**Hand-over after the visit: single-axis positioning slide**

The customer builds inspection and dispensing machines and loses days aligning his own axes. He wants a finished open-frame slide: turning a shaft moves a flat table along a straight base. He adds motor, limit switches and guards.

- **Volume:** 600 a year, one size.
- **Travel:** 600 mm working stroke, with overrun at both ends for his switches, which he sets anywhere along the sides with M3 screws. Speed 150 mm/s.
- **Loads:** 1,500 N down, centred on the table. Thrust 1,000 N steady, 1,500 N peak, both ways.
- **Motor:** 1.1 N m continuous, coupled directly, no gearbox. Up to 60 mm square, hanging past the end of the bed.
- **Repeatability:** 0.05 mm, approached from either side.
- **Space:** 1,100 mm long including shaft, 160 mm wide, table face at most 60 mm above the bed.
- **Mass:** 12.5 kg at most; one fitter lifts it in.
- **Bed:** flat, M6 bolts from below in two rows 96 mm apart. Their places along the rows differ between machines.
- **Motor end:** 10 h7 shaft, 25 to 40 mm clear. The motor bracket has a 32 mm spigot, 3 mm long, and four M5 screws on 42 x 30 mm around the shaft.
- **Fixtures:** six M6 (two rows 26 mm apart, 52 mm pitch) and four M5 on 14 x 112 mm, both centred on the table.
- **Far end:** a sensor bracket on three M3 screws, 12 mm apart, 48 mm above the bed, facing the table.
- **Surroundings:** indoors, dry, light dust, 10 to 40 °C, two shifts. Greased in place with the fixture on.
- **Cost:** €450 to make.

We have our usual turning, milling, grinding, sheet-metal and welding shops, and suppliers for castings, mouldings, extrusions, plating, heat treatment and catalogue machine parts.

# The design

**Turning 1.1 N m into 1,000 N**

The motor settles the drive. A toothed belt on a 20-tooth, 5 mm pitch pulley moves 100 mm a turn and needs 1,000 × 100 / 2π = 15.9 N m, so it wants the gearbox that the customer refuses. A sliding screw of 5 mm lead at about 40% efficiency needs 2.0 N m. A ball screw of the same lead at 90% needs 1,000 × 5 / (2π × 0.9) = 0.88 N m, which leaves something for seals and guides. A 10 mm lead would take 1.77 N m. So it is a ball screw with 5 mm lead, and 150 mm/s means 1,800 rpm.

Whirling then sets the diameter. A 16 mm screw has a 12.9 mm core. Over about 865 mm, held at one end and supported at the other, that core whirls at roughly 3,200 rpm; the thread crests add mass, so I count on 3,000 and allow 2,400, or 200 mm/s. With the same groove a 12 mm screw keeps an 8.9 mm core, and 80% of its whirling speed is about 1,800 rpm: no margin.

The cost aim picks a rolled screw rather than a ground one. I order the nut filled with selected balls for 0.02 mm of axial play at most, which leaves 0.03 of the 0.05 mm allowed for all else.

**A nut under a 60 mm table face**

For guidance, two 20 mm round shafts held only at their ends would sag about 1.5 mm under 750 N each, even with clamped ends. That is useless under a camera. Profile rails lie on the base along their length, so I take two of size 15 with four guide blocks, 88 mm apart along the travel and 96 mm across. Thrust at the table face acts 26 mm above the screw: 1,500 × 26 = 39 N m, or about 440 N up and down on the block pairs.

The screw runs between the rails. A flat base plate needs about 16 mm to hold slots for the bed bolts under the rails' screw threads, and the height then adds up to 16 + 2 clearance + 40 for the nut's flattened flange + 1 + 5 of table = 64 mm, too high. So the base becomes a channel: the screw sits in a 56 mm trough with a 4 mm floor, its axis 26 mm above the bed, and the rails stand on ledges at 20 mm. The flange reaches 2 mm into a 3 mm pocket under the table. The table face comes out at 52 mm.

Across, the table's ribs, which carry the end stops beside the screw, need the blocks 62 mm apart. Narrow 34 mm blocks, running clearance and 4 mm walls make 140 mm; 47 mm flanged blocks would make 166.

The channel has to be aluminium. Its section of about 1,800 mm² over 910 mm weighs 4.4 kg; in steel it would be 12.8 kg, more than the whole allowance. Milling it from solid bar starts with 12.4 kg and throws most of it away. At 600 a year I use about 2.6 tonnes, enough for our own extrusion die in 6063-T6. The die also gives T-slots at 96 mm for M6 square nuts, M3 nut slots along both sides, and screw ports for the end plates. Every cavity is open to the outside, so the die needs no hollow core.

**Three bores and one line**

The screw turns in a fixed housing at the motor end and a floating one at the tail. If both ends were held, 20 K of warming would stretch the screw by the 0.2 mm that aluminium outgrows steel, about 6 kN in its core. So the tail bearing, a sealed 6000, slides in a plain bore with 2 mm to spare on one side and 6 on the other.

At the fixed end a matched pair of 12 x 28 x 8 angular contact bearings takes thrust both ways. A threaded cover presses the outer rings against a step. A locknut clamps the inner rings between two sleeves, on which the seals run.

I could make the housings adjustable, but that brings back the alignment work the customer wants to lose. Instead each stands on two 4 mm dowels. The base's dowel holes, rail seats and reference shoulder are cut in one set-up. The rear rail lies against the shoulder; the front one has 0.5 mm of freedom and is aligned to it. Nothing adjusts height, so I order guides of class H and hold the housing bores within 0.04 mm of position to their seats. The table has no datum edge: its block screws have 0.25 mm of play each way, in which the nut centres it.

Peak thrust passes through two dowels at the table and two at the fixed housing: 1,500 / (2 × 12.6) = 60 MPa in shear, before counting any screw. The drive plate also ties the fixed housing to the base's end.

Polyurethane bumpers, two at each end of the table, meet the housings. At 90 Shore A (modulus about 35 MPa) a pair gives 2 × 113 × 35 / 12 = 660 N/mm, so 1,500 N squeezes it 2.3 mm. At the drive end the table's edge would meet the lid after 5 mm; at the tail there is more room. The stroke between stops is 910 − 60 − 141 − 24 = 685 mm, leaving about 42 mm at each end for switches. With the same overrun, a 300 mm table would spread moments better but bring the length to 1,121 mm.

**Making and building it**

End plates, housings, nut housing and table are milled from 6061-T6. At this volume castings would still need every seat machined. Milling asks for outlines cut from one side, round inside corners, and related seats in one set-up. Everything aluminium is anodised, with the close bores and dowel holes masked. Cover, locknut and sleeves are turned from free-cutting steel and blackened. The lid over the bearings' grease hole is laser-cut sheet. Guides, screw and nut, bearings, seals, dowels, bumpers and grease fittings are bought. I have the rails drilled at 50 mm pitch with 4.8 mm holes, so that 17 screws in an 800 mm row still enter.

Rails go on first, then the blocks. On the bench the screw gets its nut housing, fixed bearings, locknut and tail bearing. This spindle drops onto its dowels, and the drive plate follows, hung on the fixed housing's spigot 0.5 mm clear of the bed. The table goes on, is run to the drive end and tightened there. Lid and tail plate come last.

**Against the brief**

- Stroke and overrun: met, 685 mm against 600. Speed: 1,800 rpm against a calculated 2,400; to be tested.
- Load: the table, taken as a plain 8 mm plate on a 96 mm span, sees 1,500 × 96 / 4 over 1,650 mm³, or 22 MPa. Thrust: 60 MPa in the dowels. Both still to be proof-tested at 2,000 N, with the bought screw, bearings and blocks.
- Torque: about 1.0 N m with drag, an estimate to be tested. The 1,500 N peak takes 1.33 N m before drag; the buyer must confirm that his motor gives it briefly.
- Repeatability: not shown. About 740 mm of screw gives 0.03 mm under 1,000 N and 0.04 mm for 5 K of warming, on top of the play; how far both change between approaches has to be worked out, then tested.
- Length 976 of 1,100, width 140 of 160, table face 52 of 60 mm: met.
- Mass: about 11 kg by estimate; to be weighed.
- Bed (slots 96 mm apart), shaft (10 h7, 34 mm clear), motor bracket (32 H7, M5 on 42 x 30), fixture (M6 on 26 x 52, M5 on 14 x 112), switch (M3 slots) and sensor (M3 at 12 mm, 48 mm up) interfaces: met. The table's two middle M6 bolts may enter only 13 mm, the bed's bolts 8.8 mm.
- Temperature: met, 2 mm of float against 0.2. Light dust: to be tested. Two-shift life: open; at 0.108 million turns an hour, work it out for screw and bearings from their ratings and the buyer's duty.
- Greasing in place: to be tested. The nut's nipple sits 4 mm inside the table's tail end, with about 1 mm round a 15 mm coupler. The blocks' nipples are only 6 mm above the rails and need a narrow nozzle. The fixed bearings are reached under the lid with the table run back.
- Cost: not costed; quotes and shop times are to be summed against €450 before release.

Some weak spots stay open. A 60 mm motor hangs 4 mm below the bed face, so on a longer bed the base needs risers. The tail plate stands 8 mm above the table face, and a fixture overhanging that end by more than 32 mm can hit it once the bumpers give: unless the buyer's fixtures stay shorter, the plate's top must come below the table face. Table skirts clear the base by 1 mm, but a 0.7 mm bow in the extrusion can leave 0.3; where its height tolerance takes that too, the wall tops need skimming with the rail seats. The cover's lock screw is reachable only on the bench. Lid and tail plate have nothing to locate them but their screws. Stood upright or under thrust, the slide back-drives with the motor off and needs a motor with a brake; I have to ask the buyer whether his has one.

design.py (build123d, millimetres) builds the pieces and their assembly, and ends with product, the parts list, where each made piece names the folder of its shop programs. Its other words: bodies: what moves as one, the first standing still; joins: how the copies of a body hold; joints: a tree, each at 0 in the pose drawn; stops: copies that meet at the end of a range; couples: gears, screws, belts and cables; order: each copy with the way it comes from, and how far; show: about six seconds of the product at work; stands: false if it is held, hung or bolted down; mounted: what a wall, door or bench holds; part_of: the larger machine; carries: the load of its use; yearly: how many are made in a year; spec: the ratings, loads, sizes and flows of such a product; tolerances: datums, sizes and fits that matter, by piece.

FILE: design.py
"""Open-frame ball screw slide: a 16 x 5 screw drives a carriage on two size 15 profile rails."""
import math

from build123d import *


# Metric screws: pitch, clearance hole, counterbore and its depth, ISO 4762 head
PITCH = {3: 0.5, 4: 0.7, 5: 0.8, 6: 1.0}
CLEAR = {3: 3.4, 4: 4.5, 5: 5.5, 6: 6.6}
CBORE = {4: (7.5, 4.5), 5: (9.5, 5.5)}
HEAD = {4: (7, 3), 5: (8.5, 4)}
BREAK = 0.5  # chamfer on turned edges
LEAD_IN, SLIP = 0.4, 0.02  # chamfer at the mouth of an H7 bore, and what a spigot in it is smaller
FINE = 1.0  # pitch of the locknut and cover threads
THREAD_DEPTH = {3: 8, 4: 10, 5: 12, 6: 8}  # blind threads

# Base
BASE_L, WIDTH, BASE_H, WALL = 910, 140, 36, 4
TROUGH_W, SEAT_Z, SHOULDER_H = 56, 20, 2
BASE_BOW = 0.7  # at most, by EN 12020-2; where a wall bows toward the guide blocks it is skimmed with the rail seats
RAIL_PLAY = 0.5  # the front rail is aligned to the rear one
FOOT_SLOT = (6.5, 3, 10.5, 5.8)  # mouth, lip, width, height: takes DIN 557 M6 square nuts
SIDE_SLOT, SIDE_SLOT_Z = (3.4, 1.5, 5.7, 3), 9  # takes ISO 4032 M3 nuts for limit switches
ENTRY_D, ENTRY_FROM_END, ENTRY_DEPTH = 6.6, 6, SIDE_SLOT[1] + SIDE_SLOT[3]  # those nuts go in where the slot widens at the tail
LINE_Z = 29
PORTS = [(side * y, z) for side in (1, -1) for y, z in ((33.5, 9), (61, 18))]  # M5 screw ports
PORT_SLIT = 2.4
AXIS_Z = 26  # a motor over 50 square overhangs the bed, or the base stands on risers
END = BASE_L / 2

# Size 15 low profile guide. The rail is drilled to order at 50 mm, not the catalogue's 60, and ends 2 short of each housing
RAIL_L, RAIL_W, RAIL_H, RAIL_Y = 846, 15, 12.5, 48
RAIL_PITCH, RAIL_HOLES, RAIL_CBORE_H = 50, 17, 5.3
RAIL_HOLE_D, RAIL_CBORE_D = 4.8, 8  # ordered to ISO 273 coarse and DIN 974: shank and head have room for the whole row's pitch error
BLOCK_L, BLOCK_STEEL_L, BLOCK_W, BLOCK_H, BLOCK_GAP = 57, 40, 34, 24, 4.5
BLOCK_X, BLOCK_SQUARE, BLOCK_THREAD = 44, 26, 6
GUIDE_CLASS, BORE_POSITION = "H", 0.04  # blocks within 0.03 in height, and the housings' bores to their seats: the nut runs in line with the bearings
RAIL_XS = [(k - (RAIL_HOLES - 1) / 2) * RAIL_PITCH for k in range(RAIL_HOLES)]

# End plates
PLATE_T, INSIDE_R = 16, 6.5
PLATE_LIFT = 0.5  # the drive plate hangs on its register, clear of the bed that the base is bolted to
DRIVE_OUTLINE = [(WIDTH / 2, PLATE_LIFT, 4), (WIDTH / 2, 51, 8)]  # y, z, corner radius
TAIL_OUTLINE = [(WIDTH / 2, 0, 4), (WIDTH / 2, BASE_H + 1, 3), (53, 43, INSIDE_R), (53, 60, 3)]
NOTCH_W, NOTCH_H, NOTCH_R = 14, 10.5, 4.5  # the mounting nuts slide through into the foot slots
REGISTER_D = 32  # H7: centres the plate on the fixed housing, and the motor bracket's spigot on the plate
BRACKET_HOLES = [(y, AXIS_Z + z) for y in (21, -21) for z in (15, -15)]  # M5 for a motor bracket
ACCESSORY_HOLES = [(y, 48) for y in (-18, -30, -42)]  # M3
SIDE_HOLE_ZS, SIDE_HOLE_DEPTH = (7, 31), 6  # M3

# Bearing housings: x runs inward from the end plate, z from the screw's axis
HOUSING_L, BODY_W, FOOT_W, FOOT_H = 30, 70, 110, 12  # the feet clear the base's shoulders
FOOT_Z = SEAT_Z - AXIS_Z
KEEL_R = 19
FOOT_M5 = [(20, side * RAIL_Y) for side in (1, -1)]
FIXED_M4 = [(6, side * 39.5) for side in (1, -1)]
TAIL_M4 = FIXED_M4 + [(15, y) for _, y in FIXED_M4]
FOOT_DOWELS = [(24, y) for _, y in FIXED_M4]  # under the feet; they set both bores in line, parallel to the master rail
HOUSING_TOP, TAIL_TOP = 17, 14
SPIGOT_D, SPIGOT_L = REGISTER_D - SLIP, 3
THRUST_SCREWS = [(side * 28.5, 7) for side in (1, -1)]  # M5, tie the fixed housing to the drive plate
WINDOW_L, WINDOW_W, WINDOW_Z = 14, 40, 0
SWITCH_M3, SWITCH_M5 = (24, -18), [(x, -28) for x in (9, 20)]  # for a switch bracket
HUMP_M3_X = 26.5
DRIVE_SCREWS = PORTS + [(y, AXIS_Z + z) for y, z in THRUST_SCREWS]
LID_L, LID_T = 29, 2
LID_HOLES = [(HOUSING_L / 2, side * 22) for side in (1, -1)]
GREASE_D, GREASE_X = 2, 3  # under the lid, between the outer seal and the bearings

# Fixed end: two 7001 bearings, face to face, between a step and a threaded cover, with a seal on each sleeve
FIXED_D, FIXED_OD, BEARING_B = 12, 28, 8
INNER_RING_WALL, RING_GAP = 2.55, 0.3  # balls and cage go with the outer ring
STEP_T, SEAL_OD, SEAL_B, SEAL_GAP = 5, 23, 3, 1
SLEEVE_D, SLEEVE_BORE, SLEEVE_L = 17, 12.03, 9
SLEEVE_NOSE_D, SLEEVE_NOSE_L = 16.2, 1  # leads the seal's lip on
LOCKNUT_D, LOCKNUT_L, LOCKNUT_AF, FLAT_L = 22, 8, 19, 4.5
SET_SCREW_L, BRASS_TIP_L = {3: 3, 4: 4}, 1  # the brass spares the fine threads
COVER_D, COVER_T, COVER_L, COVER_BORE = 32, 5, 15, 18
COVER_M, COVER_THREAD_L, COVER_TAP = 30, 5, 7.5
NOSE_D, NOSE_L, NOSE_RECESS, NECK_D = 27.6, 3, SEAL_GAP + SEAL_B, 28.4
PIN_HOLE_D, PIN_HOLE_Y, PIN_HOLE_DEPTH = 3, 12, 3.5
COVER_PROFILE = [(NOSE_D / 2, 0), (NOSE_D / 2, NOSE_L - 0.5), (COVER_M / 2, NOSE_L + 0.7)]  # nose and the thread's lead-in
COVER_X = STEP_T + 2 * BEARING_B
COVER_LOCK_X = 27  # M3 set screw through the keel
LOCKNUT_X = STEP_T - SLEEVE_L - LOCKNUT_L

# Floating end: a 6000 bearing
TAIL_D, TAIL_OD, TAIL_BEARING_X = 10, 26, 16

# Ball screw 16 x 5 with a DIN 69051 flanged nut
SCREW_D, LEAD, ROOT_D, GROOVE_R = 16, 5, 12.9, 1.6
BACKLASH = 0.02  # at most: the nut is filled with balls selected for its screw
TURNS = (BASE_L - 2 * (COVER_X + SLEEVE_L)) // LEAD
LAND_D = 12.5  # under the groove's root: the nut runs on and off at the tail
BALL_D, BALLS_A_TURN, CIRCUITS, NUT_PLAY = 3.175, 15, 3, 0.4
INPUT_D, INPUT_OUT = 10, 34  # h7, for a clamping coupling
NUT_D, NUT_L, FLANGE_D, FLANGE_T, FLANGE_AF, FLANGE_PCD = 28, 42, 48, 10, 40, 38
FLANGE_HOLES = [(FLANGE_PCD / 2 * math.cos(math.radians(a)), FLANGE_PCD / 2 * math.sin(math.radians(a)))
                for a in (-45, 0, 45, 135, 180, 225)]
LUBE_D, LUBE_R, LUBE_ANGLE = 3, 20, 202.5  # the nut is ordered with its lube port in the flange's seat
LUBE_PORT = (LUBE_R * math.cos(math.radians(LUBE_ANGLE)), LUBE_R * math.sin(math.radians(LUBE_ANGLE)))
EXTENSION_L, EXTENSION_AF, NIPPLE_THREAD = 50, 8, 5.5  # brings the DIN 71412 M6 nipple out to the carriage's tail end
LOCK_THREAD = (-END + LOCKNUT_X - 3, -END + STEP_T - SLEEVE_L + 2)
TAIL_THREAD = (END - TAIL_BEARING_X - 2, END - 2)

# Carriage: z runs from its top face
CARRIAGE_AT = 95
CARRIAGE_L, DECK_T, SKIRT_H, CARRIAGE_R = 155, 8, 15, 1
PAD_L, PAD_W, PAD_T, NUT_BAY_L = 141, 60, 17, 64
CARRIAGE_T, RIB_W = 25, 13  # a rib each side of the screw backs the bumpers
FLANGE_BAY, FLANGE_BAY_DEPTH, FLANGE_BAY_R = (14, 42), 3, 4.5
GROOVE_Z, GROOVE_W, GROOVE_DEPTH = -6, 1.5, 1
BLOCK_SCREWS = [(sx * BLOCK_X + i * BLOCK_SQUARE / 2, sy * RAIL_Y + j * BLOCK_SQUARE / 2)
                for sy in (1, -1) for j in (1, -1) for sx in (1, -1) for i in (sx, -sx)]
NUT_SCREWS = [(x, y) for y in (28, -28) for x in (9.5, -9.5)]
DOWELS = [(0, y) for _, y in NUT_SCREWS[::2]]
DOWEL_D, DOWEL_L, DOWEL_IN, DOWEL_CORE, DOWEL_TIGHT, DOWEL_SLIP = 4, 14, 8, 3.8, 3.97, 4.03
DOWEL_SOCKET = DOWEL_L - DOWEL_IN + 1  # reamed depth in the base
LOAD_M6 = [(x, y) for y in (13, -13) for x in (-52, 0, 52)]
LOAD_M5 = [(x, y) for y in (56, -56) for x in (-7, 7)]
MARK_D, MARK_DEPTH = 2, 3
MARKS = [(0, 0)] + [(x, y) for y in (67.5, -67.5) for x in (-29, 0, 29)]
BUMPER_D, BUMPER_L, BUMPER_STUD, BUMPER_Z = 12, 12, 8, -19
BUMPER_YS = [side * (PAD_W - RIB_W) / 2 for side in (1, -1)]
BUMPERS = [Location((s * PAD_L / 2, y, BUMPER_Z), (0, s * 90, 0)) for s in (-1, 1) for y in BUMPER_YS]
DECK_Z = SEAT_Z + BLOCK_H
TOP_Z = DECK_Z + DECK_T

# Nut housing
NUT_HOUSING_L = 28  # its H7 bore centres the nut's g6 body
RELIEFS, RELIEF_DEPTH = [(x, y) for x, y in LOAD_M6 if x == 0], 5  # room for the tips of the middle load bolts
NUT_HOUSING_OUTLINE = [(18, -19), (34, 6), (34, DECK_Z - AXIS_Z)]
FLANGE_X = -NUT_HOUSING_L / 2 - FLANGE_T / 2

STROKE = BASE_L - 2 * HOUSING_L - PAD_L - 2 * BUMPER_L
TRAVEL = (-STROKE / 2 - CARRIAGE_AT, STROKE / 2 - CARRIAGE_AT)
UP = (Align.CENTER, Align.CENTER, Align.MIN)
DOWN = (Align.CENTER, Align.CENTER, Align.MAX)


def symmetric(half):
    return half + [(-y, z) for y, z in reversed(half)]


def drilled(tapped):
    """Depth of the core hole under a blind thread."""
    return THREAD_DEPTH[tapped] + 3 * PITCH[tapped]


def blind_hole(d, depth, mouth_d=0, mouth_depth=0, point=140):
    """A drilled hole with its point, and a tapped or reamed mouth, down from z = 0."""
    mouth = [(mouth_d / 2, 0), (mouth_d / 2, -mouth_depth), (d / 2, -mouth_depth)] if mouth_d else [(d / 2, 0)]
    return turned([(0, 0), *mouth, (d / 2, -depth), (0, -depth - d / 2 / math.tan(math.radians(point / 2)))])


def tapped_hole(m):
    return blind_hole(m - PITCH[m], drilled(m), m, THREAD_DEPTH[m])


def dowel_hole(d, depth):
    return blind_hole(DOWEL_CORE, depth + 2, d, depth)


def seat(d, depth=None):
    """Cuts a bore with its lead-in."""
    CounterSinkHole(d / 2, d / 2 + LEAD_IN, depth, 90)


def turned(profile):
    """A solid of revolution about z from (radius, z) corners."""
    with BuildPart() as part:
        with BuildSketch(Plane.XZ):
            Polygon(*profile, align=None)
        revolve(axis=Axis.Z)
    return part.part


def at_height(points, z):
    return [(x, y, z) for x, y in points]


def base_section(stock=0.0):
    """The extrusion's section, with stock on the rail seats and shoulders."""
    side, shoulder, ledge = WIDTH / 2, RAIL_Y + RAIL_W / 2 - stock, SEAT_Z + SHOULDER_H
    with BuildSketch() as section:
        Polygon(*symmetric([(side - 1.5, 0), (side, 1.5), (side, BASE_H), (side - WALL, BASE_H), (side - WALL, ledge), (shoulder, ledge),
                            (shoulder, SEAT_Z + stock), (TROUGH_W / 2, SEAT_Z + stock), (TROUGH_W / 2, WALL)]), align=None)
        fillet(section.vertices().filter_by_position(Axis.Y, WALL, WALL), 3)
        fillet(section.vertices().group_by(Axis.Y)[-1], 1)
        for s in (1, -1):
            for (mouth, lip, w, h), place in ((FOOT_SLOT, Pos(s * RAIL_Y, 0)), (SIDE_SLOT, Location((s * side, SIDE_SLOT_Z), s * 90))):
                with Locations(place):
                    Rectangle(mouth, 2 * lip, mode=Mode.SUBTRACT)
                with Locations(place * Pos(0, lip + h / 2)):
                    RectangleRounded(w, h, 0.4, mode=Mode.SUBTRACT)
            with Locations((s * side, LINE_Z)):
                Circle(0.6, mode=Mode.SUBTRACT)
        for y, z in PORTS:
            with Locations((y, z)):
                Circle((5 - PITCH[5]) / 2, mode=Mode.SUBTRACT)
                opens = 90 if abs(y) > RAIL_Y else 180 * (y > 0)
                Rectangle(10, PORT_SLIT, rotation=opens, align=(Align.MIN, Align.CENTER), mode=Mode.SUBTRACT)
    return section.sketch


def on_base(fixed, tail):
    """Holes of the two housings, as they lie on the base."""
    return [(x - END, y) for x, y in fixed] + [(END - x, -y) for x, y in tail]


RAIL_SCREWS = [(s * x, s * RAIL_Y) for s in (1, -1) for x in RAIL_XS]
BASE_M4, BASE_M5, BASE_DOWELS = on_base(FIXED_M4, TAIL_M4), on_base(FOOT_M5, FOOT_M5), on_base(FOOT_DOWELS, FOOT_DOWELS)


def make_base():
    with BuildPart() as base:
        with BuildSketch(Plane.YZ):
            add(base_section())
        extrude(amount=END, both=True)
        with Locations((0, -RAIL_Y - RAIL_PLAY, SEAT_Z)):
            Box(BASE_L, RAIL_W, SHOULDER_H, align=UP, mode=Mode.SUBTRACT)
        for m, points in ((4, RAIL_SCREWS), (5, BASE_M5)):
            with Locations(*at_height(points, SEAT_Z)):
                Hole(m / 2, SEAT_Z - FOOT_SLOT[1] - 1)
        with Locations(*at_height(BASE_M4, SEAT_Z)):
            add(tapped_hole(4), mode=Mode.SUBTRACT)
        with Locations(*at_height(BASE_DOWELS, SEAT_Z)):
            add(dowel_hole(DOWEL_SLIP, DOWEL_SOCKET), mode=Mode.SUBTRACT)
        with Locations(Plane.YZ.offset(END), Plane.YZ.offset(-END)), Locations(*PORTS):
            Hole(5 / 2, THREAD_DEPTH[5])
        with Locations(*[Location((END - ENTRY_FROM_END, s * WIDTH / 2, SIDE_SLOT_Z), (-s * 90, 0, 0)) for s in (1, -1)]):
            add(blind_hole(ENTRY_D, ENTRY_DEPTH, point=118), mode=Mode.SUBTRACT)
    return base.part


def plate_outline(half):
    with BuildSketch() as outline:
        Polygon(*symmetric([(y, z) for y, z, _ in half]), align=None)
        for y, z, radius in half:
            fillet([v for v in outline.vertices() if math.dist((abs(v.X), v.Y), (y, z)) < 0.01], radius)
    return outline.sketch


def end_plate(half, screws):
    """The base's underside is at z = 0, the plate's inner face at x = 0."""
    with BuildPart() as plate:
        with BuildSketch(Plane.YZ):
            add(plate_outline(half))
            with Locations((RAIL_Y, 0), (-RAIL_Y, 0)):
                RectangleRounded(NOTCH_W, 2 * NOTCH_H, NOTCH_R, mode=Mode.SUBTRACT)
        extrude(amount=PLATE_T)
        with Locations(Plane.YZ.offset(PLATE_T)), Locations(*screws):
            CounterBoreHole(CLEAR[5] / 2, CBORE[5][0] / 2, CBORE[5][1])
    return plate.part


def make_drive_plate():
    with BuildPart() as plate:
        add(end_plate(DRIVE_OUTLINE, DRIVE_SCREWS))
        with Locations(Location((0, 0, AXIS_Z), (0, -90, 0)), Location((PLATE_T, 0, AXIS_Z), (0, 90, 0))):
            seat(REGISTER_D)
        with Locations(Plane.YZ), Locations(*BRACKET_HOLES):
            Hole(5 / 2)
    return plate.part


def make_tail_plate():
    with BuildPart() as plate:
        add(end_plate(TAIL_OUTLINE, PORTS))
        with Locations(*[Location((0, y, z), (0, -90, 0)) for y, z in ACCESSORY_HOLES]):
            add(tapped_hole(3), mode=Mode.SUBTRACT)
        with Locations(*[Location((PLATE_T / 2, s * WIDTH / 2, z), (-s * 90, 0, 0)) for s in (1, -1) for z in SIDE_HOLE_ZS]):
            add(blind_hole(3 - PITCH[3], SIDE_HOLE_DEPTH + 3 * PITCH[3], 3, SIDE_HOLE_DEPTH), mode=Mode.SUBTRACT)
    return plate.part


def housing_outline(top):
    """Feet, a keel in the trough, and a hump over the bearing if the top is low."""
    with BuildSketch() as outline:
        with Locations((0, FOOT_Z)):
            Rectangle(FOOT_W, top - FOOT_Z, align=(Align.CENTER, Align.MIN))
        Circle(KEEL_R)
        with Locations((0, HOUSING_TOP)):
            Rectangle(FOOT_W, KEEL_R, align=(Align.CENTER, Align.MIN), mode=Mode.SUBTRACT)
        fillet(outline.vertices().filter_by(lambda v: abs(v.X) < KEEL_R and -KEEL_R + 1 < v.Y < HOUSING_TOP - 1), INSIDE_R)
    return outline.sketch


def housing(top, m4):
    with BuildPart() as block:
        with BuildSketch(Plane.YZ):
            add(housing_outline(top))
        extrude(amount=HOUSING_L)
        with Locations(*[(HOUSING_L / 2, s * (FOOT_W + BODY_W) / 4, FOOT_Z + FOOT_H) for s in (1, -1)]):
            Box(HOUSING_L, (FOOT_W - BODY_W) / 2, top, align=UP, mode=Mode.SUBTRACT)
        for m, points in ((4, m4), (5, FOOT_M5)):
            with Locations(*at_height(points, FOOT_Z + FOOT_H)):
                CounterBoreHole(CLEAR[m] / 2, CBORE[m][0] / 2, CBORE[m][1])
        with Locations(*[Location((x, y, FOOT_Z), (180, 0, 0)) for x, y in FOOT_DOWELS]):
            add(dowel_hole(DOWEL_TIGHT, DOWEL_IN), mode=Mode.SUBTRACT)
    return block.part


def make_fixed_housing():
    with BuildPart() as block:
        add(housing(HOUSING_TOP, FIXED_M4))
        with BuildSketch(Plane.YZ):
            Circle(SPIGOT_D / 2)
        extrude(amount=-SPIGOT_L)
        with Locations(Plane.YZ.offset(HOUSING_L)):
            Hole(COVER_M / 2, COVER_TAP)
            Hole((COVER_M - FINE) / 2, HOUSING_L - COVER_X)
        with Locations(Plane.YZ.offset(COVER_X)):
            seat(FIXED_OD, COVER_X - STEP_T)
        with Locations(Location((-SPIGOT_L, 0, 0), (0, -90, 0))):
            seat(SEAL_OD)
        with Locations(*at_height(LID_HOLES, HOUSING_TOP)):
            add(tapped_hole(3), mode=Mode.SUBTRACT)
        with Locations((GREASE_X, 0, HOUSING_TOP)):
            Hole(GREASE_D / 2, HOUSING_TOP)
        with Locations(*[Location((0, y, z), (0, -90, 0)) for y, z in THRUST_SCREWS]):
            add(tapped_hole(5), mode=Mode.SUBTRACT)
        with Locations(Location((COVER_LOCK_X, 0, -KEEL_R), (180, 0, 0))):
            Hole(3 / 2, KEEL_R)
    return block.part


def make_tail_housing():
    with BuildPart() as block:
        add(housing(TAIL_TOP, TAIL_M4))
        with Locations(Plane.YZ.offset(HOUSING_L)):
            seat(TAIL_OD)
        with BuildSketch(Plane.YZ), Locations((0, WINDOW_Z)):
            RectangleRounded(WINDOW_W, WINDOW_W, INSIDE_R, align=(Align.CENTER, Align.MIN))
        extrude(amount=WINDOW_L, mode=Mode.SUBTRACT)
        for m, points in ((3, [SWITCH_M3]), (5, SWITCH_M5)):
            with Locations(*at_height(points, TAIL_TOP)):
                add(tapped_hole(m), mode=Mode.SUBTRACT)
        with Locations((HUMP_M3_X, 0, HOUSING_TOP)):
            Hole(3 / 2, HOUSING_TOP)
    return block.part


def lid_outline():
    with BuildSketch() as outline, Locations((HOUSING_L - LID_L / 2, 0)):
        RectangleRounded(LID_L, BODY_W, 1)
    return outline.sketch


def make_lid():
    with BuildPart() as lid:
        with BuildSketch():
            add(lid_outline())
            with Locations(*LID_HOLES):
                Circle(CLEAR[3] / 2, mode=Mode.SUBTRACT)
        extrude(amount=LID_T)
    return lid.part


def make_cover():
    """Its nose bears on the outer ring at z = 0."""
    thread_end, flange = NOSE_L + COVER_THREAD_L, COVER_L - COVER_T
    with BuildPart() as cover:
        add(turned([(COVER_BORE / 2, NOSE_RECESS), (SEAL_OD / 2, NOSE_RECESS), (SEAL_OD / 2, LEAD_IN), (SEAL_OD / 2 + LEAD_IN, 0), *COVER_PROFILE,
                    (COVER_M / 2, thread_end), (NECK_D / 2, thread_end), (NECK_D / 2, flange),
                    (COVER_D / 2, flange), (COVER_D / 2, COVER_L), (COVER_BORE / 2, COVER_L)]))
        chamfer(cover.edges().group_by(Axis.Z)[-1].sort_by(SortBy.RADIUS)[-1], BREAK)
        with Locations(*[(0, s * PIN_HOLE_Y, COVER_L) for s in (1, -1)]):
            add(blind_hole(PIN_HOLE_D, PIN_HOLE_DEPTH), mode=Mode.SUBTRACT)
    return cover.part


def ring(bore, outside, length):
    with BuildPart() as part:
        Cylinder(outside / 2, length, align=UP)
        Hole(bore / 2)
    return part.part


def make_inner_ring(bore):
    return ring(bore, bore + 2 * INNER_RING_WALL, BEARING_B)


def make_outer_ring(bore, outside):
    return ring(bore + 2 * (INNER_RING_WALL + RING_GAP), outside, BEARING_B)


def make_sleeve():
    """Its nose, at the top, bears on the inner ring."""
    return turned([(SLEEVE_BORE / 2, 0), (SLEEVE_D / 2, 0), (SLEEVE_D / 2, SLEEVE_L - SLEEVE_NOSE_L),
                   (SLEEVE_NOSE_D / 2, SLEEVE_L), (SLEEVE_BORE / 2, SLEEVE_L)])


def make_seal():
    """Its lip points up, away from the bearings: dirt stays out, and fresh grease pushes the old past it."""
    case, shaft = SEAL_OD / 2, SLEEVE_D / 2
    return turned([(shaft + 0.4, 0), (case, 0), (case, SEAL_B), (case - 1, SEAL_B), (case - 1, 1), (shaft + 1.1, 1),
                   (shaft + 0.7, SEAL_B - 0.2), (shaft - 0.1, SEAL_B - 0.6)])

def make_locknut():
    with BuildPart() as nut:
        add(ring(FIXED_D, LOCKNUT_D, LOCKNUT_L))
        chamfer(nut.edges().filter_by(GeomType.CIRCLE).group_by(SortBy.RADIUS)[-1], BREAK)
        with Locations(*[(0, s * (LOCKNUT_AF + LOCKNUT_D) / 2) for s in (1, -1)]):
            Box(LOCKNUT_D, LOCKNUT_D, FLAT_L, align=UP, mode=Mode.SUBTRACT)
        with Locations(Location((-LOCKNUT_D / 2, 0, LOCKNUT_L / 2), (0, -90, 0))):
            Hole(4 / 2, LOCKNUT_D / 2)
    return nut.part


def nut_housing_outline():
    with BuildSketch() as outline:
        Polygon(*symmetric(NUT_HOUSING_OUTLINE), align=None)
    return outline.sketch


def make_nut_housing():
    top = DECK_Z - AXIS_Z
    with BuildPart() as block:
        with BuildSketch(Plane.YZ):
            add(nut_housing_outline())
            with Locations(LUBE_PORT):
                Circle(LUBE_D / 2, mode=Mode.SUBTRACT)
        extrude(amount=NUT_HOUSING_L / 2, both=True)
        with Locations(Location((-NUT_HOUSING_L / 2, 0, 0), (0, -90, 0))):
            seat(NUT_D)
        with Locations(Plane.YZ.offset(NUT_HOUSING_L / 2)), Locations(LUBE_PORT):
            add(tapped_hole(6), mode=Mode.SUBTRACT)
        with Locations(*[Location((-NUT_HOUSING_L / 2, y, z), (0, -90, 0)) for y, z in FLANGE_HOLES]):
            add(tapped_hole(5), mode=Mode.SUBTRACT)
        with Locations(*at_height(NUT_SCREWS, top)):
            add(tapped_hole(4), mode=Mode.SUBTRACT)
        with Locations(*at_height(DOWELS, top)):
            add(dowel_hole(DOWEL_TIGHT, DOWEL_IN), mode=Mode.SUBTRACT)
        with Locations(*at_height(RELIEFS, top)):
            add(blind_hole(CLEAR[6], RELIEF_DEPTH), mode=Mode.SUBTRACT)
    return block.part


def make_carriage():
    side, rib = WIDTH / 2, PAD_W / 2 - RIB_W
    with BuildPart() as plate:
        with BuildSketch(Plane.YZ):
            Polygon(*symmetric([(rib, -PAD_T), (rib, -CARRIAGE_T), (PAD_W / 2, -CARRIAGE_T), (PAD_W / 2, -DECK_T), (side - WALL, -DECK_T),
                                (side - WALL, -SKIRT_H), (side, -SKIRT_H), (side, 0)]), align=None)
            with Locations((side, GROOVE_Z), (-side, GROOVE_Z)):
                Rectangle(2 * GROOVE_DEPTH, GROOVE_W, mode=Mode.SUBTRACT)
        extrude(amount=CARRIAGE_L / 2, both=True)
        with BuildSketch():
            RectangleRounded(CARRIAGE_L, WIDTH, CARRIAGE_R)
        extrude(amount=-CARRIAGE_T, mode=Mode.INTERSECT)
        with Locations(*[(s * (PAD_L + NUT_BAY_L) / 2, 0, -DECK_T) for s in (-1, 0, 1)]):
            Box(NUT_BAY_L, PAD_W, CARRIAGE_T, align=DOWN, mode=Mode.SUBTRACT)
        with BuildSketch(Plane.XY.offset(-DECK_T)), Locations((FLANGE_X, 0)):
            RectangleRounded(*FLANGE_BAY, FLANGE_BAY_R)
        extrude(amount=FLANGE_BAY_DEPTH, mode=Mode.SUBTRACT)
        with Locations(*BLOCK_SCREWS, *NUT_SCREWS):
            CounterBoreHole(CLEAR[4] / 2, CBORE[4][0] / 2, CBORE[4][1])
        for d, points in ((6, LOAD_M6), (5, LOAD_M5), (DOWEL_SLIP, DOWELS)):
            with Locations(*points):
                Hole(d / 2)
        with Locations(*MARKS):
            add(blind_hole(MARK_D, MARK_DEPTH), mode=Mode.SUBTRACT)
        with Locations(*BUMPERS):
            add(tapped_hole(4), mode=Mode.SUBTRACT)
    return plate.part


def rail_section(play=0.0):
    side = RAIL_W / 2 + play
    return symmetric([(side, 0), (side, 4), (side - 1.5, 5.5), (side - 1.5, 8), (side, 9.5), (side, RAIL_H - 1), (side - 1, RAIL_H + play)])


def make_rail():
    with BuildPart() as rail:
        with BuildSketch(Plane.YZ):
            Polygon(*rail_section(), align=None)
        extrude(amount=RAIL_L / 2, both=True)
        with Locations(*[(x, 0, RAIL_H) for x in RAIL_XS]):
            CounterBoreHole(RAIL_HOLE_D / 2, RAIL_CBORE_D / 2, RAIL_CBORE_H)
    return rail.part


def make_block():
    # Steel body, end caps and grease nipple; its balls are left out
    with BuildPart() as block:
        with Locations((0, 0, BLOCK_GAP)):
            Box(BLOCK_STEEL_L, BLOCK_W, BLOCK_H - BLOCK_GAP, align=UP)
            Box(BLOCK_L, BLOCK_W - 1, BLOCK_H - BLOCK_GAP - 1, align=UP)
        with Locations(Location((BLOCK_L / 2, 0, BLOCK_H - 5.5), (0, 90, 0))):
            add(turned([(0, 0), (3, 0), (3, 3), (1.7, 3.5), (1.7, 4.5), (2.5, 5.5), (1.5, 7.5), (0, 7.5)]))
        with BuildSketch(Plane.YZ):
            Polygon(*rail_section(0.03), align=None)
        extrude(amount=BLOCK_L, both=True, mode=Mode.SUBTRACT)
        with Locations((0, 0, BLOCK_H)), GridLocations(BLOCK_SQUARE, BLOCK_SQUARE, 2, 2):
            Hole(4 / 2, BLOCK_THREAD)
    return block.part


def make_ball_screw():
    """One turn of the groove, repeated along z, between two machined ends; it runs out through both shoulders. z = 0 is the middle of the base."""
    with BuildPart() as groove:
        with BuildLine():
            Helix(LEAD, LEAD, SCREW_D / 2)
        with BuildSketch(Plane.XZ), Locations((ROOT_D / 2 + GROOVE_R, 0)):
            Circle(GROOVE_R)
        sweep(is_frenet=True)
    with BuildPart() as turn:
        Cylinder(SCREW_D / 2, LEAD, align=UP)
        with Locations(*[(0, 0, k * LEAD) for k in (-1, 0, 1)]):
            add(groove.part, mode=Mode.SUBTRACT)
    half, tip = TURNS * LEAD / 2, -END - PLATE_T - INPUT_OUT
    tail = END - TAIL_BEARING_X - BEARING_B
    first, *flanks, last = sorted(turn.faces(), key=lambda face: face.normal_at().Z * (face.geom_type == GeomType.PLANE))
    skin = [Pos(0, 0, k * LEAD - half) * face for k in range(TURNS) for face in flanks]
    with BuildPart() as screw:
        add(Solid(Shell([Pos(0, 0, -half) * first, *skin, Pos(0, 0, half - LEAD) * last])))
        add([turned([(0, tip), (INPUT_D / 2 - BREAK, tip), (INPUT_D / 2, tip + BREAK), (INPUT_D / 2, LOCK_THREAD[0]),
                     (FIXED_D / 2 - BREAK, LOCK_THREAD[0]), (FIXED_D / 2, LOCK_THREAD[0] + BREAK), (FIXED_D / 2, -half), (0, -half)]),
             turned([(0, half), (LAND_D / 2, half), (LAND_D / 2, tail), (TAIL_D / 2, tail), (TAIL_D / 2, TAIL_THREAD[1] - BREAK),
                     (TAIL_D / 2 - BREAK, TAIL_THREAD[1]), (0, TAIL_THREAD[1])])])
    return screw.part


def make_ball_nut():
    # The flange's seat is at z = 0. It has its loaded balls, but no deflectors or wipers
    phase = (NUT_HOUSING_L / 2 - CARRIAGE_AT - TURNS * LEAD / 2) % LEAD
    with BuildPart() as nut:
        with BuildSketch():
            Circle(FLANGE_D / 2)
            Rectangle(FLANGE_AF, FLANGE_D, mode=Mode.INTERSECT)
            with Locations(*[(z, y) for y, z in FLANGE_HOLES]):
                Circle(CLEAR[5] / 2, mode=Mode.SUBTRACT)
        extrude(amount=-FLANGE_T)
        Cylinder((NUT_D - SLIP) / 2, NUT_L - FLANGE_T, align=UP)
        Hole((SCREW_D + NUT_PLAY) / 2)
        with Locations(Rot(0, 0, LUBE_ANGLE + 90) * Pos(LUBE_R, 0, -FLANGE_T / 2)):
            Cylinder(LUBE_D / 2, FLANGE_T, align=UP, mode=Mode.SUBTRACT)
            Cylinder(LUBE_D / 2, LUBE_R, rotation=(0, -90, 0), align=UP, mode=Mode.SUBTRACT)
        with Locations(*[Rot(0, 0, 360 * k / BALLS_A_TURN) * Pos(ROOT_D / 2 + GROOVE_R, 0, phase + LEAD * k / BALLS_A_TURN)
                         for k in range(CIRCUITS * BALLS_A_TURN)]):
            Sphere(BALL_D / 2)
    return nut.part


def socket_screw(m, length, head_profile, key):
    with BuildPart() as screw:
        add(turned([(0, -length), (m / 2 - 0.6 * PITCH[m], -length), (m / 2, 0.6 * PITCH[m] - length), (m / 2, 0), *head_profile]))
        with BuildSketch(Plane.XY.offset(head_profile[-1][1])):
            RegularPolygon(key / 2, 6, major_radius=False)
        extrude(amount=-0.55 * key - 0.3, mode=Mode.SUBTRACT)
    return screw.part


def make_cap_screw(m, length):
    d, key = HEAD[m]
    return socket_screw(m, length, [(d / 2, 0), (d / 2, 0.9 * m), (0.45 * d, m), (0, m)], key)


def make_button_screw():
    """ISO 7380 M3 x 8."""
    return socket_screw(3, 8, [(2.85, 0), (2.85, 0.3), (2.3, 1.1), (1.3, 1.65), (0, 1.65)], 2)


def make_set_screw(m):
    """Stands on its brass tip."""
    with BuildPart() as screw:
        Cylinder(0.3 * m, BRASS_TIP_L, align=UP)
        with Locations((0, 0, BRASS_TIP_L + SET_SCREW_L[m])):
            add(socket_screw(m, SET_SCREW_L[m], [(0, 0)], m / 2))
    return screw.part


def make_extension():
    with BuildPart() as tube:
        with BuildSketch():
            RegularPolygon(EXTENSION_AF / 2, 6, major_radius=False)
        extrude(amount=EXTENSION_L)
        Cylinder(6 / 2, NIPPLE_THREAD, align=DOWN)
        with Locations((0, 0, EXTENSION_L)):
            CounterBoreHole(LUBE_D / 2, 6 / 2, THREAD_DEPTH[6])
    return tube.part


def make_nipple():
    # DIN 71412 A, M6; its ball valve is left out
    with BuildPart() as nipple:
        with BuildSketch():
            RegularPolygon(7 / 2, 6, major_radius=False)
        extrude(amount=3)
        add(turned([(0, -NIPPLE_THREAD), (3, -NIPPLE_THREAD), (3, 3), (2.4, 4.5), (2.4, 5.5), (3.25, 7), (2.2, 9.5), (0, 9.5)]))
        Hole(1)
    return nipple.part


def make_tail_nut():
    """ISO 7040 M10; its 14.6 bearing face touches the inner ring only."""
    with BuildPart() as nut:
        with BuildSketch():
            RegularPolygon(16 / 2, 6, major_radius=False)
        extrude(amount=11.4)
        add(turned([(5, 0), (7.3, 0), (9.3, 1), (9.3, 7.4), (7.5, 8.4), (7.5, 10.4), (6.4, 11.4), (5, 11.4)]), mode=Mode.INTERSECT)
    return nut.part


def make_dowel():
    with BuildPart() as pin:
        Cylinder(DOWEL_D / 2, DOWEL_L, align=UP)
        chamfer(pin.edges().filter_by(GeomType.CIRCLE), 0.4)
    return pin.part


def make_bumper():
    with BuildPart() as bumper:
        Cylinder(BUMPER_D / 2, BUMPER_L, align=UP)
        fillet(bumper.edges().sort_by(Axis.Z)[-1], 1)
        Cylinder(4 / 2, BUMPER_STUD, align=DOWN)
    return bumper.part


if __name__ == "__main__":
    along_x, against_x, about_turn = Rot(0, 90, 0), Rot(0, -90, 0), Rot(0, 0, 180)
    fixed = Pos(-END, 0, AXIS_Z)
    tail = Pos(END, 0, AXIS_Z) * about_turn
    slide = Pos(CARRIAGE_AT, 0, 0)
    ends = (Pos(-END, 0, 0) * about_turn, Pos(END, 0, 0))
    bearings = [fixed * Pos(STEP_T + k * BEARING_B, 0, 0) * along_x for k in (0, 1)]
    tail_bearing = tail * Pos(TAIL_BEARING_X, 0, 0) * along_x
    lube = slide * Pos(NUT_HOUSING_L / 2, LUBE_PORT[0], AXIS_Z + LUBE_PORT[1]) * along_x
    rail, block, sleeve, dowel, bumper, button = make_rail(), make_block(), make_sleeve(), make_dowel(), make_bumper(), make_button_screw()
    inner, outer, seal = make_inner_ring(FIXED_D), make_outer_ring(FIXED_D, FIXED_OD), make_seal()
    m4x8, m4x12, m4x16, m5x16, m5x20 = (make_cap_screw(*size) for size in ((4, 8), (4, 12), (4, 16), (5, 16), (5, 20)))
    assembly = Compound(children=[
        Location() * make_base(),  # Base-1
        ends[0] * make_drive_plate(),  # Drive plate-1
        ends[1] * make_tail_plate(),  # Tail plate-1
        *[end * Pos(PLATE_T - CBORE[5][1], y, z) * along_x * m5x20 for end in ends for y, z in PORTS],  # Plate screw
        *[ends[0] * Pos(PLATE_T - CBORE[5][1], y, AXIS_Z + z) * along_x * m5x20 for y, z in THRUST_SCREWS],  # Thrust screw
        *[Pos(0, s * RAIL_Y, SEAT_Z) * rail for s in (1, -1)],  # Rail
        *[Pos(x, y, SEAT_Z + RAIL_H - RAIL_CBORE_H) * m4x16 for x, y in RAIL_SCREWS],  # Rail screw
        *[slide * Pos(sx * BLOCK_X, sy * RAIL_Y, SEAT_Z) * Rot(0, 0, 90 - sx * 90) * block for sy in (1, -1) for sx in (-1, 1)],  # Guide block
        *[Pos(x, y, SEAT_Z + DOWEL_IN - DOWEL_L) * dowel for x, y in BASE_DOWELS],  # Foot dowel
        fixed * make_fixed_housing(),  # Fixed housing-1
        fixed * Pos(0, 0, HOUSING_TOP) * make_lid(),  # Lid-1
        *[fixed * Pos(x, y, HOUSING_TOP + LID_T) * button for x, y in LID_HOLES],  # Lid screw
        tail * make_tail_housing(),  # Tail housing-1
        *[Pos(x, y, SEAT_Z + FOOT_H - CBORE[4][1]) * m4x16 for x, y in BASE_M4],  # Foot screw M4
        *[Pos(x, y, SEAT_Z + FOOT_H - CBORE[5][1]) * m5x16 for x, y in BASE_M5],  # Foot screw M5
        Pos(0, 0, AXIS_Z) * along_x * make_ball_screw(),  # Ball screw-1
        *[place * inner for place in bearings],  # Fixed bearing inner
        *[place * outer for place in bearings],  # Fixed bearing outer
        fixed * Pos(COVER_X, 0, 0) * along_x * make_cover(),  # Bearing cover-1
        *[fixed * Pos(x, 0, 0) * way * sleeve for x, way in ((COVER_X + SLEEVE_L, against_x), (STEP_T - SLEEVE_L, along_x))],  # Sleeve
        *[fixed * Pos(x, 0, 0) * way * seal for x, way in ((COVER_X + SEAL_GAP, along_x), (SEAL_B - SPIGOT_L, against_x))],  # Shaft seal
        fixed * Pos(LOCKNUT_X, 0, 0) * along_x * make_locknut(),  # Locknut-1
        fixed * Pos(LOCKNUT_X + LOCKNUT_L / 2, 0, FIXED_D / 2) * make_set_screw(4),  # Set screw-1
        fixed * Pos(COVER_LOCK_X, 0, -COVER_M / 2) * Rot(180, 0, 0) * make_set_screw(3),  # Cover lock screw-1
        tail_bearing * make_inner_ring(TAIL_D),  # Tail bearing inner-1
        tail_bearing * make_outer_ring(TAIL_D, TAIL_OD),  # Tail bearing outer-1
        Pos(END - TAIL_BEARING_X, 0, AXIS_Z) * along_x * make_tail_nut(),  # Tail nut-1
        slide * Pos(-NUT_HOUSING_L / 2, 0, AXIS_Z) * along_x * make_ball_nut(),  # Ball nut-1
        slide * Pos(0, 0, AXIS_Z) * make_nut_housing(),  # Nut housing-1
        *[slide * Pos(-NUT_HOUSING_L / 2 - FLANGE_T, y, AXIS_Z + z) * against_x * m5x20 for y, z in FLANGE_HOLES],  # Flange screw
        lube * make_extension(),  # Nipple extension-1
        lube * Pos(0, 0, EXTENSION_L) * make_nipple(),  # Grease nipple-1
        *[slide * Pos(x, y, DECK_Z - DOWEL_IN) * dowel for x, y in DOWELS],  # Dowel
        slide * Pos(0, 0, TOP_Z) * make_carriage(),  # Carriage-1
        *[slide * Pos(x, y, TOP_Z - CBORE[4][1]) * m4x8 for x, y in BLOCK_SCREWS],  # Block screw
        *[slide * Pos(x, y, TOP_Z - CBORE[4][1]) * m4x12 for x, y in NUT_SCREWS],  # Nut housing screw
        *[slide * Pos(0, 0, TOP_Z) * place * bumper for place in BUMPERS],  # Bumper
    ])


def copies(name, first, last=None):
    """Names 1 to first, or first to last."""
    return [f"{name}-{k}" for k in (range(first, last + 1) if last else range(1, first + 1))]


def thread(male, d, pitch, start, end):
    return {"male": male, "d": d, "pitch": pitch, "from": list(start), "to": list(end)}


def made(folder, material="aluminium 6061-T6", finish="aluminium", **more):
    return {"folder": folder, "material": material, "finish": finish, **more}


def black(name):
    return {"bought": name, "finish": "blackened steel"}


def brass_tipped(m):
    return {**black(f"hexagon socket set screw M{m}x{SET_SCREW_L[m]} with brass tip"), "material": "bolt steel 23MnB4",
            "threads": [thread(True, m, PITCH[m], (0, 0, BRASS_TIP_L + SET_SCREW_L[m]), (0, 0, BRASS_TIP_L))]}


def bore_over(face, dowels, d):
    """Holds a housing's bore to the face and the dowels that set it."""
    return {"datums": [face, *dowels], "features": [{"at": [BEARING_B, 0, -d / 2], "size": "H7", "position": BORE_POSITION}]}


def put(names, way, travel):
    return {"put": names, "from": way, "travel": travel}


GUIDE = {"bought": f"profile rail ball guide, size 15, accuracy class {GUIDE_CLASS}, {RAIL_L} long, holes at {RAIL_PITCH}, with two blocks", "finish": "blackened steel", "material": "bearing steel 100Cr6"}
BALL_SCREW = {"bought": f"rolled ball screw 16 x 5 C7, axial play {BACKLASH} at most, with flanged nut and machined ends", "finish": "steel",
              "material": "steel C45"}
ANGULAR = {"bought": "angular contact ball bearing 7001, 12 x 28 x 8, one of a matched pair", "finish": "steel", "material": "bearing steel 100Cr6"}
NIPPLE_END = thread(True, 6, PITCH[6], (0, 0, 0), (0, 0, -NIPPLE_THREAD))
STEEL = "free-cutting steel 11SMnPb30"
TOP, BELOW, LEFT, RIGHT = [0, 0, 1], [0, 0, -1], [-1, 0, 0], [1, 0, 0]
TURN = 360 / LEAD

product = {
    "name": "Open-frame ball screw slide",
    "yearly": 600,
    "pieces": {
        "Base": made("base", "aluminium 6063-T6"),
        "Drive plate": made("drive_plate"),
        "Tail plate": made("tail_plate"),
        "Fixed housing": made("fixed_housing", threads=[thread(False, COVER_M, FINE, (HOUSING_L, 0, 0), (HOUSING_L - COVER_TAP, 0, 0))]),
        "Tail housing": made("tail_housing"),
        "Nut housing": made("nut_housing"),
        "Carriage": made("carriage"),
        "Lid": made("lid", "aluminium 5052-H32"),
        "Bearing cover": made("bearing_cover", STEEL, "blackened steel", threads=[thread(True, COVER_M, FINE, (0, 0, NOSE_L), (0, 0, NOSE_L + COVER_THREAD_L))]),
        "Locknut": made("locknut", STEEL, "blackened steel", threads=[thread(False, FIXED_D, FINE, (0, 0, 0), (0, 0, LOCKNUT_L))]),
        "Sleeve": made("sleeve", STEEL, "blackened steel"),
        "Rail": GUIDE,
        "Guide block": {**GUIDE, "threads": [thread(False, 4, PITCH[4], (x, y, BLOCK_H), (x, y, BLOCK_H - BLOCK_THREAD))
                                             for x in (BLOCK_SQUARE / 2, -BLOCK_SQUARE / 2) for y in (x, -x)]},
        "Ball screw": {**BALL_SCREW, "threads": [thread(True, FIXED_D, FINE, *[(0, 0, z) for z in LOCK_THREAD]),
                                                 thread(True, TAIL_D, 1.5, *[(0, 0, z) for z in TAIL_THREAD])]},
        "Ball nut": {**BALL_SCREW, "material": "case-hardening steel 16MnCr5"},
        "Fixed bearing inner": ANGULAR,
        "Fixed bearing outer": ANGULAR,
        "Shaft seal": {"bought": "radial shaft seal G 17 x 23 x 3, NBR", "finish": "black rubber", "material": "rubber NBR"},
        "Tail bearing inner": {"bought": "BEARING 6000"},  # sealed on both sides
        "Tail bearing outer": {"bought": "BEARING 6000"},
        "Tail nut": black("ISO7040 M10"),
        "Plate screw": black("ISO4762 M5x20"),
        "Thrust screw": black("ISO4762 M5x20"),
        "Flange screw": black("ISO4762 M5x20"),
        "Foot screw M5": black("ISO4762 M5x16"),
        "Foot screw M4": black("ISO4762 M4x16"),
        "Rail screw": black("ISO4762 M4x16"),
        "Nut housing screw": black("ISO4762 M4x12"),
        "Block screw": black("ISO4762 M4x8"),
        "Set screw": brass_tipped(4),
        "Cover lock screw": brass_tipped(3),
        "Lid screw": {"bought": "ISO7380 M3x8", "finish": "stainless steel"},
        "Dowel": {"bought": "ISO2338 4x14"},
        "Foot dowel": {"bought": "ISO2338 4x14"},

        "Nipple extension": {"bought": f"grease nipple extension M6, {EXTENSION_L} long", "finish": "zinc steel", "material": STEEL,
                             "threads": [NIPPLE_END, thread(False, 6, PITCH[6], (0, 0, EXTENSION_L), (0, 0, EXTENSION_L - THREAD_DEPTH[6]))]},
        "Grease nipple": {"bought": "grease nipple DIN 71412 A M6", "finish": "zinc steel", "material": STEEL, "threads": [NIPPLE_END]},
        "Bumper": {"bought": "polyurethane stud bumper 12 x 12, 90 Shore A, M4 x 8", "finish": "black rubber", "material": "TPU",  # its stud is steel
                   "threads": [thread(True, 4, PITCH[4], (0, 0, 0), (0, 0, -BUMPER_STUD))]},
    },
    "bodies": {
        "frame": ["Base-1"],
        "screw": ["Ball screw-1", "Locknut-1", "Set screw-1", "Tail nut-1", "Tail bearing inner-1", *copies("Sleeve", 2), *copies("Fixed bearing inner", 2)],
        "carriage": ["Carriage-1", "Nut housing-1", "Ball nut-1", *copies("Guide block", 4), *copies("Block screw", 16), *copies("Flange screw", 6),
                     *copies("Nut housing screw", 4), *copies("Dowel", 2), *copies("Bumper", 4), "Nipple extension-1", "Grease nipple-1"],
    },
    "joins": [*[[name, "Nut housing-1", "press"] for name in copies("Dowel", 2)],
              *[[name, "Fixed housing-1", "press"] for name in copies("Foot dowel", 2)],
              *[[name, "Tail housing-1", "press"] for name in copies("Foot dowel", 3, 4)],
              ["Shaft seal-1", "Bearing cover-1", "press"], ["Shaft seal-2", "Fixed housing-1", "press"]],
    "joints": [  # a ball screw back-drives: under thrust the buyer's motor or its brake holds the setting
        {"name": "drive", "type": "hinge", "on": "frame", "moves": "screw", "at": [-END, 0, AXIS_Z], "axis": LEFT, "range": [end * TURN for end in TRAVEL]},
        {"name": "travel", "type": "slide", "on": "frame", "moves": "carriage", "at": [CARRIAGE_AT, 0, AXIS_Z], "axis": RIGHT, "range": list(TRAVEL)},
    ],
    "couples": [{"follows": "travel", "drive": "drive", "ratio": 1 / TURN, "between": ["Ball nut-1", "Ball screw-1"]}],
    "stops": [{"joint": "travel", "at": TRAVEL[0], "between": ["Bumper-1", "Fixed housing-1"]},
              {"joint": "travel", "at": TRAVEL[1], "between": ["Bumper-3", "Tail housing-1"]}],
    "order": [
        {"put": ["Base-1"]},
        put(copies("Rail", 2), TOP, 40),
        put(copies("Rail screw", 2 * RAIL_HOLES), TOP, 40),
        put(["Guide block-1", "Guide block-3"], RIGHT, END),
        put(["Guide block-2", "Guide block-4"], RIGHT, END),
        {"group": "spindle", "steps": [
            {"put": ["Ball screw-1", "Ball nut-1"]},
            {"group": "nut seat", "steps": [
                {"put": ["Nut housing-1"]},
                put(copies("Dowel", 2), TOP, 20),
                put(["Nipple extension-1"], RIGHT, 20),
                put(["Grease nipple-1"], RIGHT, 20)]},
            put(["@nut seat"], RIGHT, END),
            put(copies("Flange screw", 6), LEFT, 30),
            put(["Sleeve-1"], LEFT, 100),
            {"group": "fixed support", "steps": [
                {"put": ["Fixed housing-1"]},
                put(copies("Foot dowel", 2), BELOW, 30),
                put(["Fixed bearing inner-1", "Fixed bearing outer-1"], RIGHT, 40),
                put(["Fixed bearing inner-2", "Fixed bearing outer-2"], RIGHT, 40),
                put(["Shaft seal-2"], LEFT, 20),
                {"group": "cover", "steps": [{"put": ["Bearing cover-1"]}, put(["Shaft seal-1"], LEFT, 20)]},
                put(["@cover"], RIGHT, 30),
                put(["Cover lock screw-1"], BELOW, 20)]},
            put(["@fixed support"], LEFT, 100),
            put(["Sleeve-2"], LEFT, 70),
            put(["Locknut-1"], LEFT, 60),
            put(["Set screw-1"], TOP, 20),
            put(["Tail bearing inner-1", "Tail bearing outer-1"], RIGHT, 40),
            put(["Tail nut-1"], RIGHT, 30),
            {"group": "tail support", "steps": [{"put": ["Tail housing-1"]}, put(copies("Foot dowel", 3, 4), BELOW, 30)]},
            put(["@tail support"], RIGHT, 40)]},
        put(["@spindle"], TOP, 60),  # the dowels go into the base; the tail housing slides on its bearing to find its holes
        put(copies("Foot screw M4", len(BASE_M4)) + copies("Foot screw M5", len(BASE_M5)), TOP, 40),
        put(["Drive plate-1"], LEFT, 70),
        put(copies("Thrust screw", 2), LEFT, 40),
        put(copies("Plate screw", 4), LEFT, 40),
        {"group": "table", "steps": [{"put": ["Carriage-1"]}, put(copies("Bumper", 2), LEFT, 20), put(copies("Bumper", 3, 4), RIGHT, 20)]},
        put(["@table"], TOP, 40),
        put(copies("Nut housing screw", 4), TOP, 30),
        # At the drive end of the stroke the nut centres the carriage in these screws' clearance; then they are tightened
        put(copies("Block screw", 16), TOP, 30),
        put(["Lid-1"], TOP, 20),
        put(copies("Lid screw", 2), TOP, 20),
        put(["Tail plate-1"], RIGHT, 30),
        put(copies("Plate screw", 5, 8), RIGHT, 40),
    ],
    "show": [{"move": {"drive": TRAVEL[1] * TURN}, "seconds": 1.5}, {"move": {"drive": TRAVEL[0] * TURN}, "seconds": 3}, {"move": {"drive": 0}, "seconds": 2}],
    "tolerances": {**{name: bore_over((HOUSING_L / 3, RAIL_Y, FOOT_Z), at_height(FOOT_DOWELS, FOOT_Z + DOWEL_IN / 2), d)
                      for name, d in (("Fixed housing", FIXED_OD), ("Tail housing", TAIL_OD))},
                   "Nut housing": bore_over((0, 0, DECK_Z - AXIS_Z), at_height(DOWELS, DECK_Z - AXIS_Z - DOWEL_IN / 2), NUT_D)},
    "carries": [{"on": ["Carriage-1"], "newtons": 2000}],
    "stands": False,
    "mounted": ["Base-1"],  # by M6 bolts and square nuts in its T-slots
    "part_of": "positioning machine",  # whose builder adds the motor, limit switches and guards
    "spec": {
        "size": [BASE_L + 2 * PLATE_T + INPUT_OUT, WIDTH, TAIL_OUTLINE[-1][1]],
        "work": [{"drive": "drive", "by": "motor", "out": "travel", "travel": TRAVEL[1] - TRAVEL[0], "newtons": 1000, "rated": 1100}],  # the buyer's motor, N mm
        "loads": [{"on": "Carriage-1", "newtons": 2000, "way": way} for way in (LEFT, RIGHT)],
    },
}
